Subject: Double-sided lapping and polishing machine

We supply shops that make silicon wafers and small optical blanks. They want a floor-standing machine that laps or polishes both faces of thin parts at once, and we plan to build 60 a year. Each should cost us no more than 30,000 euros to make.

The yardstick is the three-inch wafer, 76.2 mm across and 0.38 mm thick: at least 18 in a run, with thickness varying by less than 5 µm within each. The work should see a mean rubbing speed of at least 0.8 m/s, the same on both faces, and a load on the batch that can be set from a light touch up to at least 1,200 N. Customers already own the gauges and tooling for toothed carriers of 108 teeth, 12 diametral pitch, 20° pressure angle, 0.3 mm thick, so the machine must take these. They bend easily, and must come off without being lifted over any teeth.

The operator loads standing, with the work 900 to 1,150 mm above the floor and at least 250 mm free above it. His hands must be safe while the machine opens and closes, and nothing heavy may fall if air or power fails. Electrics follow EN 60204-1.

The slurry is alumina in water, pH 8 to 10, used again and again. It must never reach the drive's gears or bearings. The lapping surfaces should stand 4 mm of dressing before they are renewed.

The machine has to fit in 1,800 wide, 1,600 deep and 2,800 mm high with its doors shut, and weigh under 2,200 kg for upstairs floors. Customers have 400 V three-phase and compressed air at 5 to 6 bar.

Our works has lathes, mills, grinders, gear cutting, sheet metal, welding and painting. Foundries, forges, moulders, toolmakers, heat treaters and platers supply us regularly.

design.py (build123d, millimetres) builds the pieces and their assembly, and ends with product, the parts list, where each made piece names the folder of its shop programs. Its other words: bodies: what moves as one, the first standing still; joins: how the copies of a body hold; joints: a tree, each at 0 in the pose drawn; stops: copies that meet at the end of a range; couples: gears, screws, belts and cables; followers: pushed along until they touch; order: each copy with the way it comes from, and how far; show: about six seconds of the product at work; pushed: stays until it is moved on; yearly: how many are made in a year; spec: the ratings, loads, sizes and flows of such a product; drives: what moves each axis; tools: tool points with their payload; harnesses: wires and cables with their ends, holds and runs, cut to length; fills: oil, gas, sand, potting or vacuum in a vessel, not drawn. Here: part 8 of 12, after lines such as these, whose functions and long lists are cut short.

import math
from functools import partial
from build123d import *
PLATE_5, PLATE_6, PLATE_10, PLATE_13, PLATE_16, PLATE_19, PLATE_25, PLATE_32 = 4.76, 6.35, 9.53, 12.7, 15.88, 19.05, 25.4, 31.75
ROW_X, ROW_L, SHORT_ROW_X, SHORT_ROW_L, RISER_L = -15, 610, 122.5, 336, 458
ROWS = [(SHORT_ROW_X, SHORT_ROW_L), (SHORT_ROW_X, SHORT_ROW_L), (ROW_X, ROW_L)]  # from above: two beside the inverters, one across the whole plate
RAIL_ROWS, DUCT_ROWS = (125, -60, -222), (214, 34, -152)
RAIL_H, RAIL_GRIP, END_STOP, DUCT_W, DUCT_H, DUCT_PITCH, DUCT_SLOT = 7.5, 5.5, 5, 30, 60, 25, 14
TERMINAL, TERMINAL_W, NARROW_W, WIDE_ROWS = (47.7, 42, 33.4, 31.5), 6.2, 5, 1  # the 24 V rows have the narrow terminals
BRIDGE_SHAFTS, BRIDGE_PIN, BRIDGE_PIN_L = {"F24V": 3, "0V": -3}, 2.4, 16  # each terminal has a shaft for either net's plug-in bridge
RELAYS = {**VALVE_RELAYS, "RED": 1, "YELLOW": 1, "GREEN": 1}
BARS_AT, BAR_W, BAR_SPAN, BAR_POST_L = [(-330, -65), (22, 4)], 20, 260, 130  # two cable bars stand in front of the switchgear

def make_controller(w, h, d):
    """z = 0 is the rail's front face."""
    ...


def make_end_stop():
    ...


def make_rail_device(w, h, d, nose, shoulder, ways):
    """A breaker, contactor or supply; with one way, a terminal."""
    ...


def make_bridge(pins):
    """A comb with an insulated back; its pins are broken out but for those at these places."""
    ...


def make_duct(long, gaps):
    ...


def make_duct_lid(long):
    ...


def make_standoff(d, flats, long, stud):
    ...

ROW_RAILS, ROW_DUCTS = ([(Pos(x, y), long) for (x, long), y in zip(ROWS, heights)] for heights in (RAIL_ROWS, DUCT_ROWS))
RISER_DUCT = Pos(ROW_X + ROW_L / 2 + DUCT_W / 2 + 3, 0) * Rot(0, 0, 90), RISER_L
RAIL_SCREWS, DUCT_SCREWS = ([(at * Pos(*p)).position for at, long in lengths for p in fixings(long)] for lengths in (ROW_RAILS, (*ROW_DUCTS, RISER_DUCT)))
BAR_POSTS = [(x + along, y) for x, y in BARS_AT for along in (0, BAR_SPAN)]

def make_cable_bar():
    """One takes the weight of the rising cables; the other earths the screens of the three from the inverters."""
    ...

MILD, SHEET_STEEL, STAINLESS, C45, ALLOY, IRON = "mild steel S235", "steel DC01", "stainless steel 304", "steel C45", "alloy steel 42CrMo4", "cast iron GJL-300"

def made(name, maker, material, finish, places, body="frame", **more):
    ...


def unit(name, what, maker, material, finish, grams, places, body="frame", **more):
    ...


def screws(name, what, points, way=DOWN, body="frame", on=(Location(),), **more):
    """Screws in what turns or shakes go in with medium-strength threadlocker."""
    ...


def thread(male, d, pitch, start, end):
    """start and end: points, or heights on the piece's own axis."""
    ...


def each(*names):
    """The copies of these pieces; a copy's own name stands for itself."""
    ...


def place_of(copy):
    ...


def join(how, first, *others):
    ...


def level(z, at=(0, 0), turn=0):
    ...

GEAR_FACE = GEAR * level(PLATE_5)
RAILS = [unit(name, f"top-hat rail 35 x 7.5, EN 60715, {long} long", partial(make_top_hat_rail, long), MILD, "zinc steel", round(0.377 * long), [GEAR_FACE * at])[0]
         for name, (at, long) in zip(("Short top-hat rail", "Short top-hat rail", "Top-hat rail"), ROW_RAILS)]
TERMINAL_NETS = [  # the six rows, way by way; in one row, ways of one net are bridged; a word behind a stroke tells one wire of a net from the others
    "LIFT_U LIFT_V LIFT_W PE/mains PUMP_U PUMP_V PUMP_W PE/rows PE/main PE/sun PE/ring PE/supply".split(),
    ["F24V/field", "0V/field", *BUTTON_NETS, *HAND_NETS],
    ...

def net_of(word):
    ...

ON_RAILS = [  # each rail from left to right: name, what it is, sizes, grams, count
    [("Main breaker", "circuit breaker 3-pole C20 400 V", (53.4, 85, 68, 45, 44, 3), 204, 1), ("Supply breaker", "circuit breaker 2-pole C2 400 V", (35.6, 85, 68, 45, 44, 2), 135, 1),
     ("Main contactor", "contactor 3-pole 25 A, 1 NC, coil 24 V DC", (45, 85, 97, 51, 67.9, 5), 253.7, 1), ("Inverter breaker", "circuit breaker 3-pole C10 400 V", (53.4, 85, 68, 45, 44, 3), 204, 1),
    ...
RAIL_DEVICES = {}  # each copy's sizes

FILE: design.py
for rail, (_, long), devices in zip(RAILS, ROWS, ON_RAILS):
    at, x = place_of(rail), END_STOP - long / 2
    for name, what, sizes, grams, count in devices:
        maker, material, z = (make_controller, "pc v0", RAIL_H) if len(sizes) == 3 else (make_rail_device, "PA6-GF30 V0", RAIL_H - RAIL_GRIP)
        pitch = sizes[0] + (0 if "terminal" in name else 0.5)
        for copy in unit(name, what, partial(maker, *sizes), material, "#9cb43c plastic" if "earth" in what else "light grey plastic", grams, [at * Pos(x + (k + 0.5) * pitch, 0, z) for k in range(count)]):
            RAIL_DEVICES[copy] = sizes
            join("snap", copy, rail)
        x += count * pitch
    ends = [at * Pos(u + END_STOP / 2, 0, RAIL_H - RAIL_GRIP) for u in (-long / 2, x)]
    join("snap", rail, *unit("Rail end stop", f"snap-on end stop for a top-hat rail, {END_STOP} wide", make_end_stop, "PA6 V0", "grey plastic", 5, ends))
in_line = (copy for copy in RAIL_DEVICES if "terminal" in copy)
TERMINAL_ROWS = [[next(in_line) for _ in row] for row in TERMINAL_NETS]
ROW_MIDDLES = [row[len(row) // 2] for row in TERMINAL_ROWS]
BRIDGES = []
for number, (row, words) in enumerate(zip(TERMINAL_ROWS, TERMINAL_NETS), 1):
    for (net, y), colour in zip(BRIDGE_SHAFTS.items(), ("Red", "Blue")):
        linked = [copy for copy, word in zip(row, words) if net_of(word) == net]
        if len(linked) > 1:
            pins = [place_of(copy).position.Y - place_of(linked[0]).position.Y for copy in linked]
            BRIDGES += unit(f"{colour} bridge X{number}", f"{colour.lower()} plug-in bridge 24 A for rail terminals, cut to {pins[-1] + 4:.0f} long", partial(make_bridge, pins), "copper", f"{colour.lower()} plastic", 6,
                            [place_of(linked[0]) * Pos(0, y, TERMINAL[1] + RAIL_GRIP)])
            join("press", BRIDGES[-1], *linked)


BOARD_NETS = {"J1": (-53, ["+24V", "+24V/board", "SAFE24", "0V"]), "J2": (-28, [f"DO_{name}" for name in RELAYS]), "J3": (30, list(RELAYS))}  # where along the board, nets


def finger_at(copy, aside=0):
    """The place, from the long row's middle, of the duct's finger that is broken out for this device's wires."""
    return round((place_of(copy).position.Y + aside - ROW_X) / DUCT_PITCH) * DUCT_PITCH


def fingers(rail, duct):
    """The gaps in that duct for the devices on that rail; rows are counted from above."""
    devices = each(*(name for name, *_ in ON_RAILS[rail] if "terminal" not in name), *(ROW_MIDDLES if rail == 2 else ()))
    return [(finger_at(copy) + ROW_X - ROWS[duct][0], 1 if rail < duct else -1, DUCT_PITCH) for copy in devices]


for name, lid, (at, long), gaps in (
        ("Upper duct", "Short duct lid", ROW_DUCTS[0], fingers(0, 0)),
        ("Middle duct", "Short duct lid", ROW_DUCTS[1], fingers(0, 1) + fingers(1, 1)),
        ("Lower duct", "Row duct lid", ROW_DUCTS[2], fingers(1, 2) + fingers(2, 2) + [(finger_at("Relay board-1", x), 1, DUCT_PITCH) for x, _ in BOARD_NETS.values()]),
        ("Riser duct", "Riser duct lid", RISER_DUCT, [(x, 1, 2 * DUCT_W) for x in DUCT_ROWS])):
    unit(name, f"slotted wiring duct {DUCT_W} x {DUCT_H}, {long} long", partial(make_duct, long, gaps), "PVC", "grey plastic", round(0.25 * long), [GEAR_FACE * at])
    join("snap", *unit(lid, f"duct lid {DUCT_W}, {long} long", partial(make_duct_lid, long), "PVC", "grey plastic", round(0.11 * long), [GEAR_FACE * at * level(DUCT_H)]), name)
screws("Duct screw", "ISO7380 M4x8", DUCT_SCREWS, on=[GEAR_FACE * level(2)])

made("Cable bar", make_cable_bar, MILD, "zinc steel", [GEAR_FACE * level(BAR_POST_L, at) for at in BARS_AT])
unit("Bar standoff", f"hexagon standoff M5 x {BAR_POST_L}, male and female", partial(make_standoff, 5, 10, BAR_POST_L, 10), MILD, "zinc steel", 88, [GEAR_FACE * level(0, at, 30) for at in BAR_POSTS],
     threads=[thread(True, 5, 0.8, 0, -10), thread(False, 5, 0.8, BAR_POST_L, BAR_POST_L - 10)])
screws("Bar screw", "ISO7380 M5x10", BAR_POSTS, on=[GEAR_FACE * level(BAR_POST_L + PLATE_5)])
ON_BAR = {}
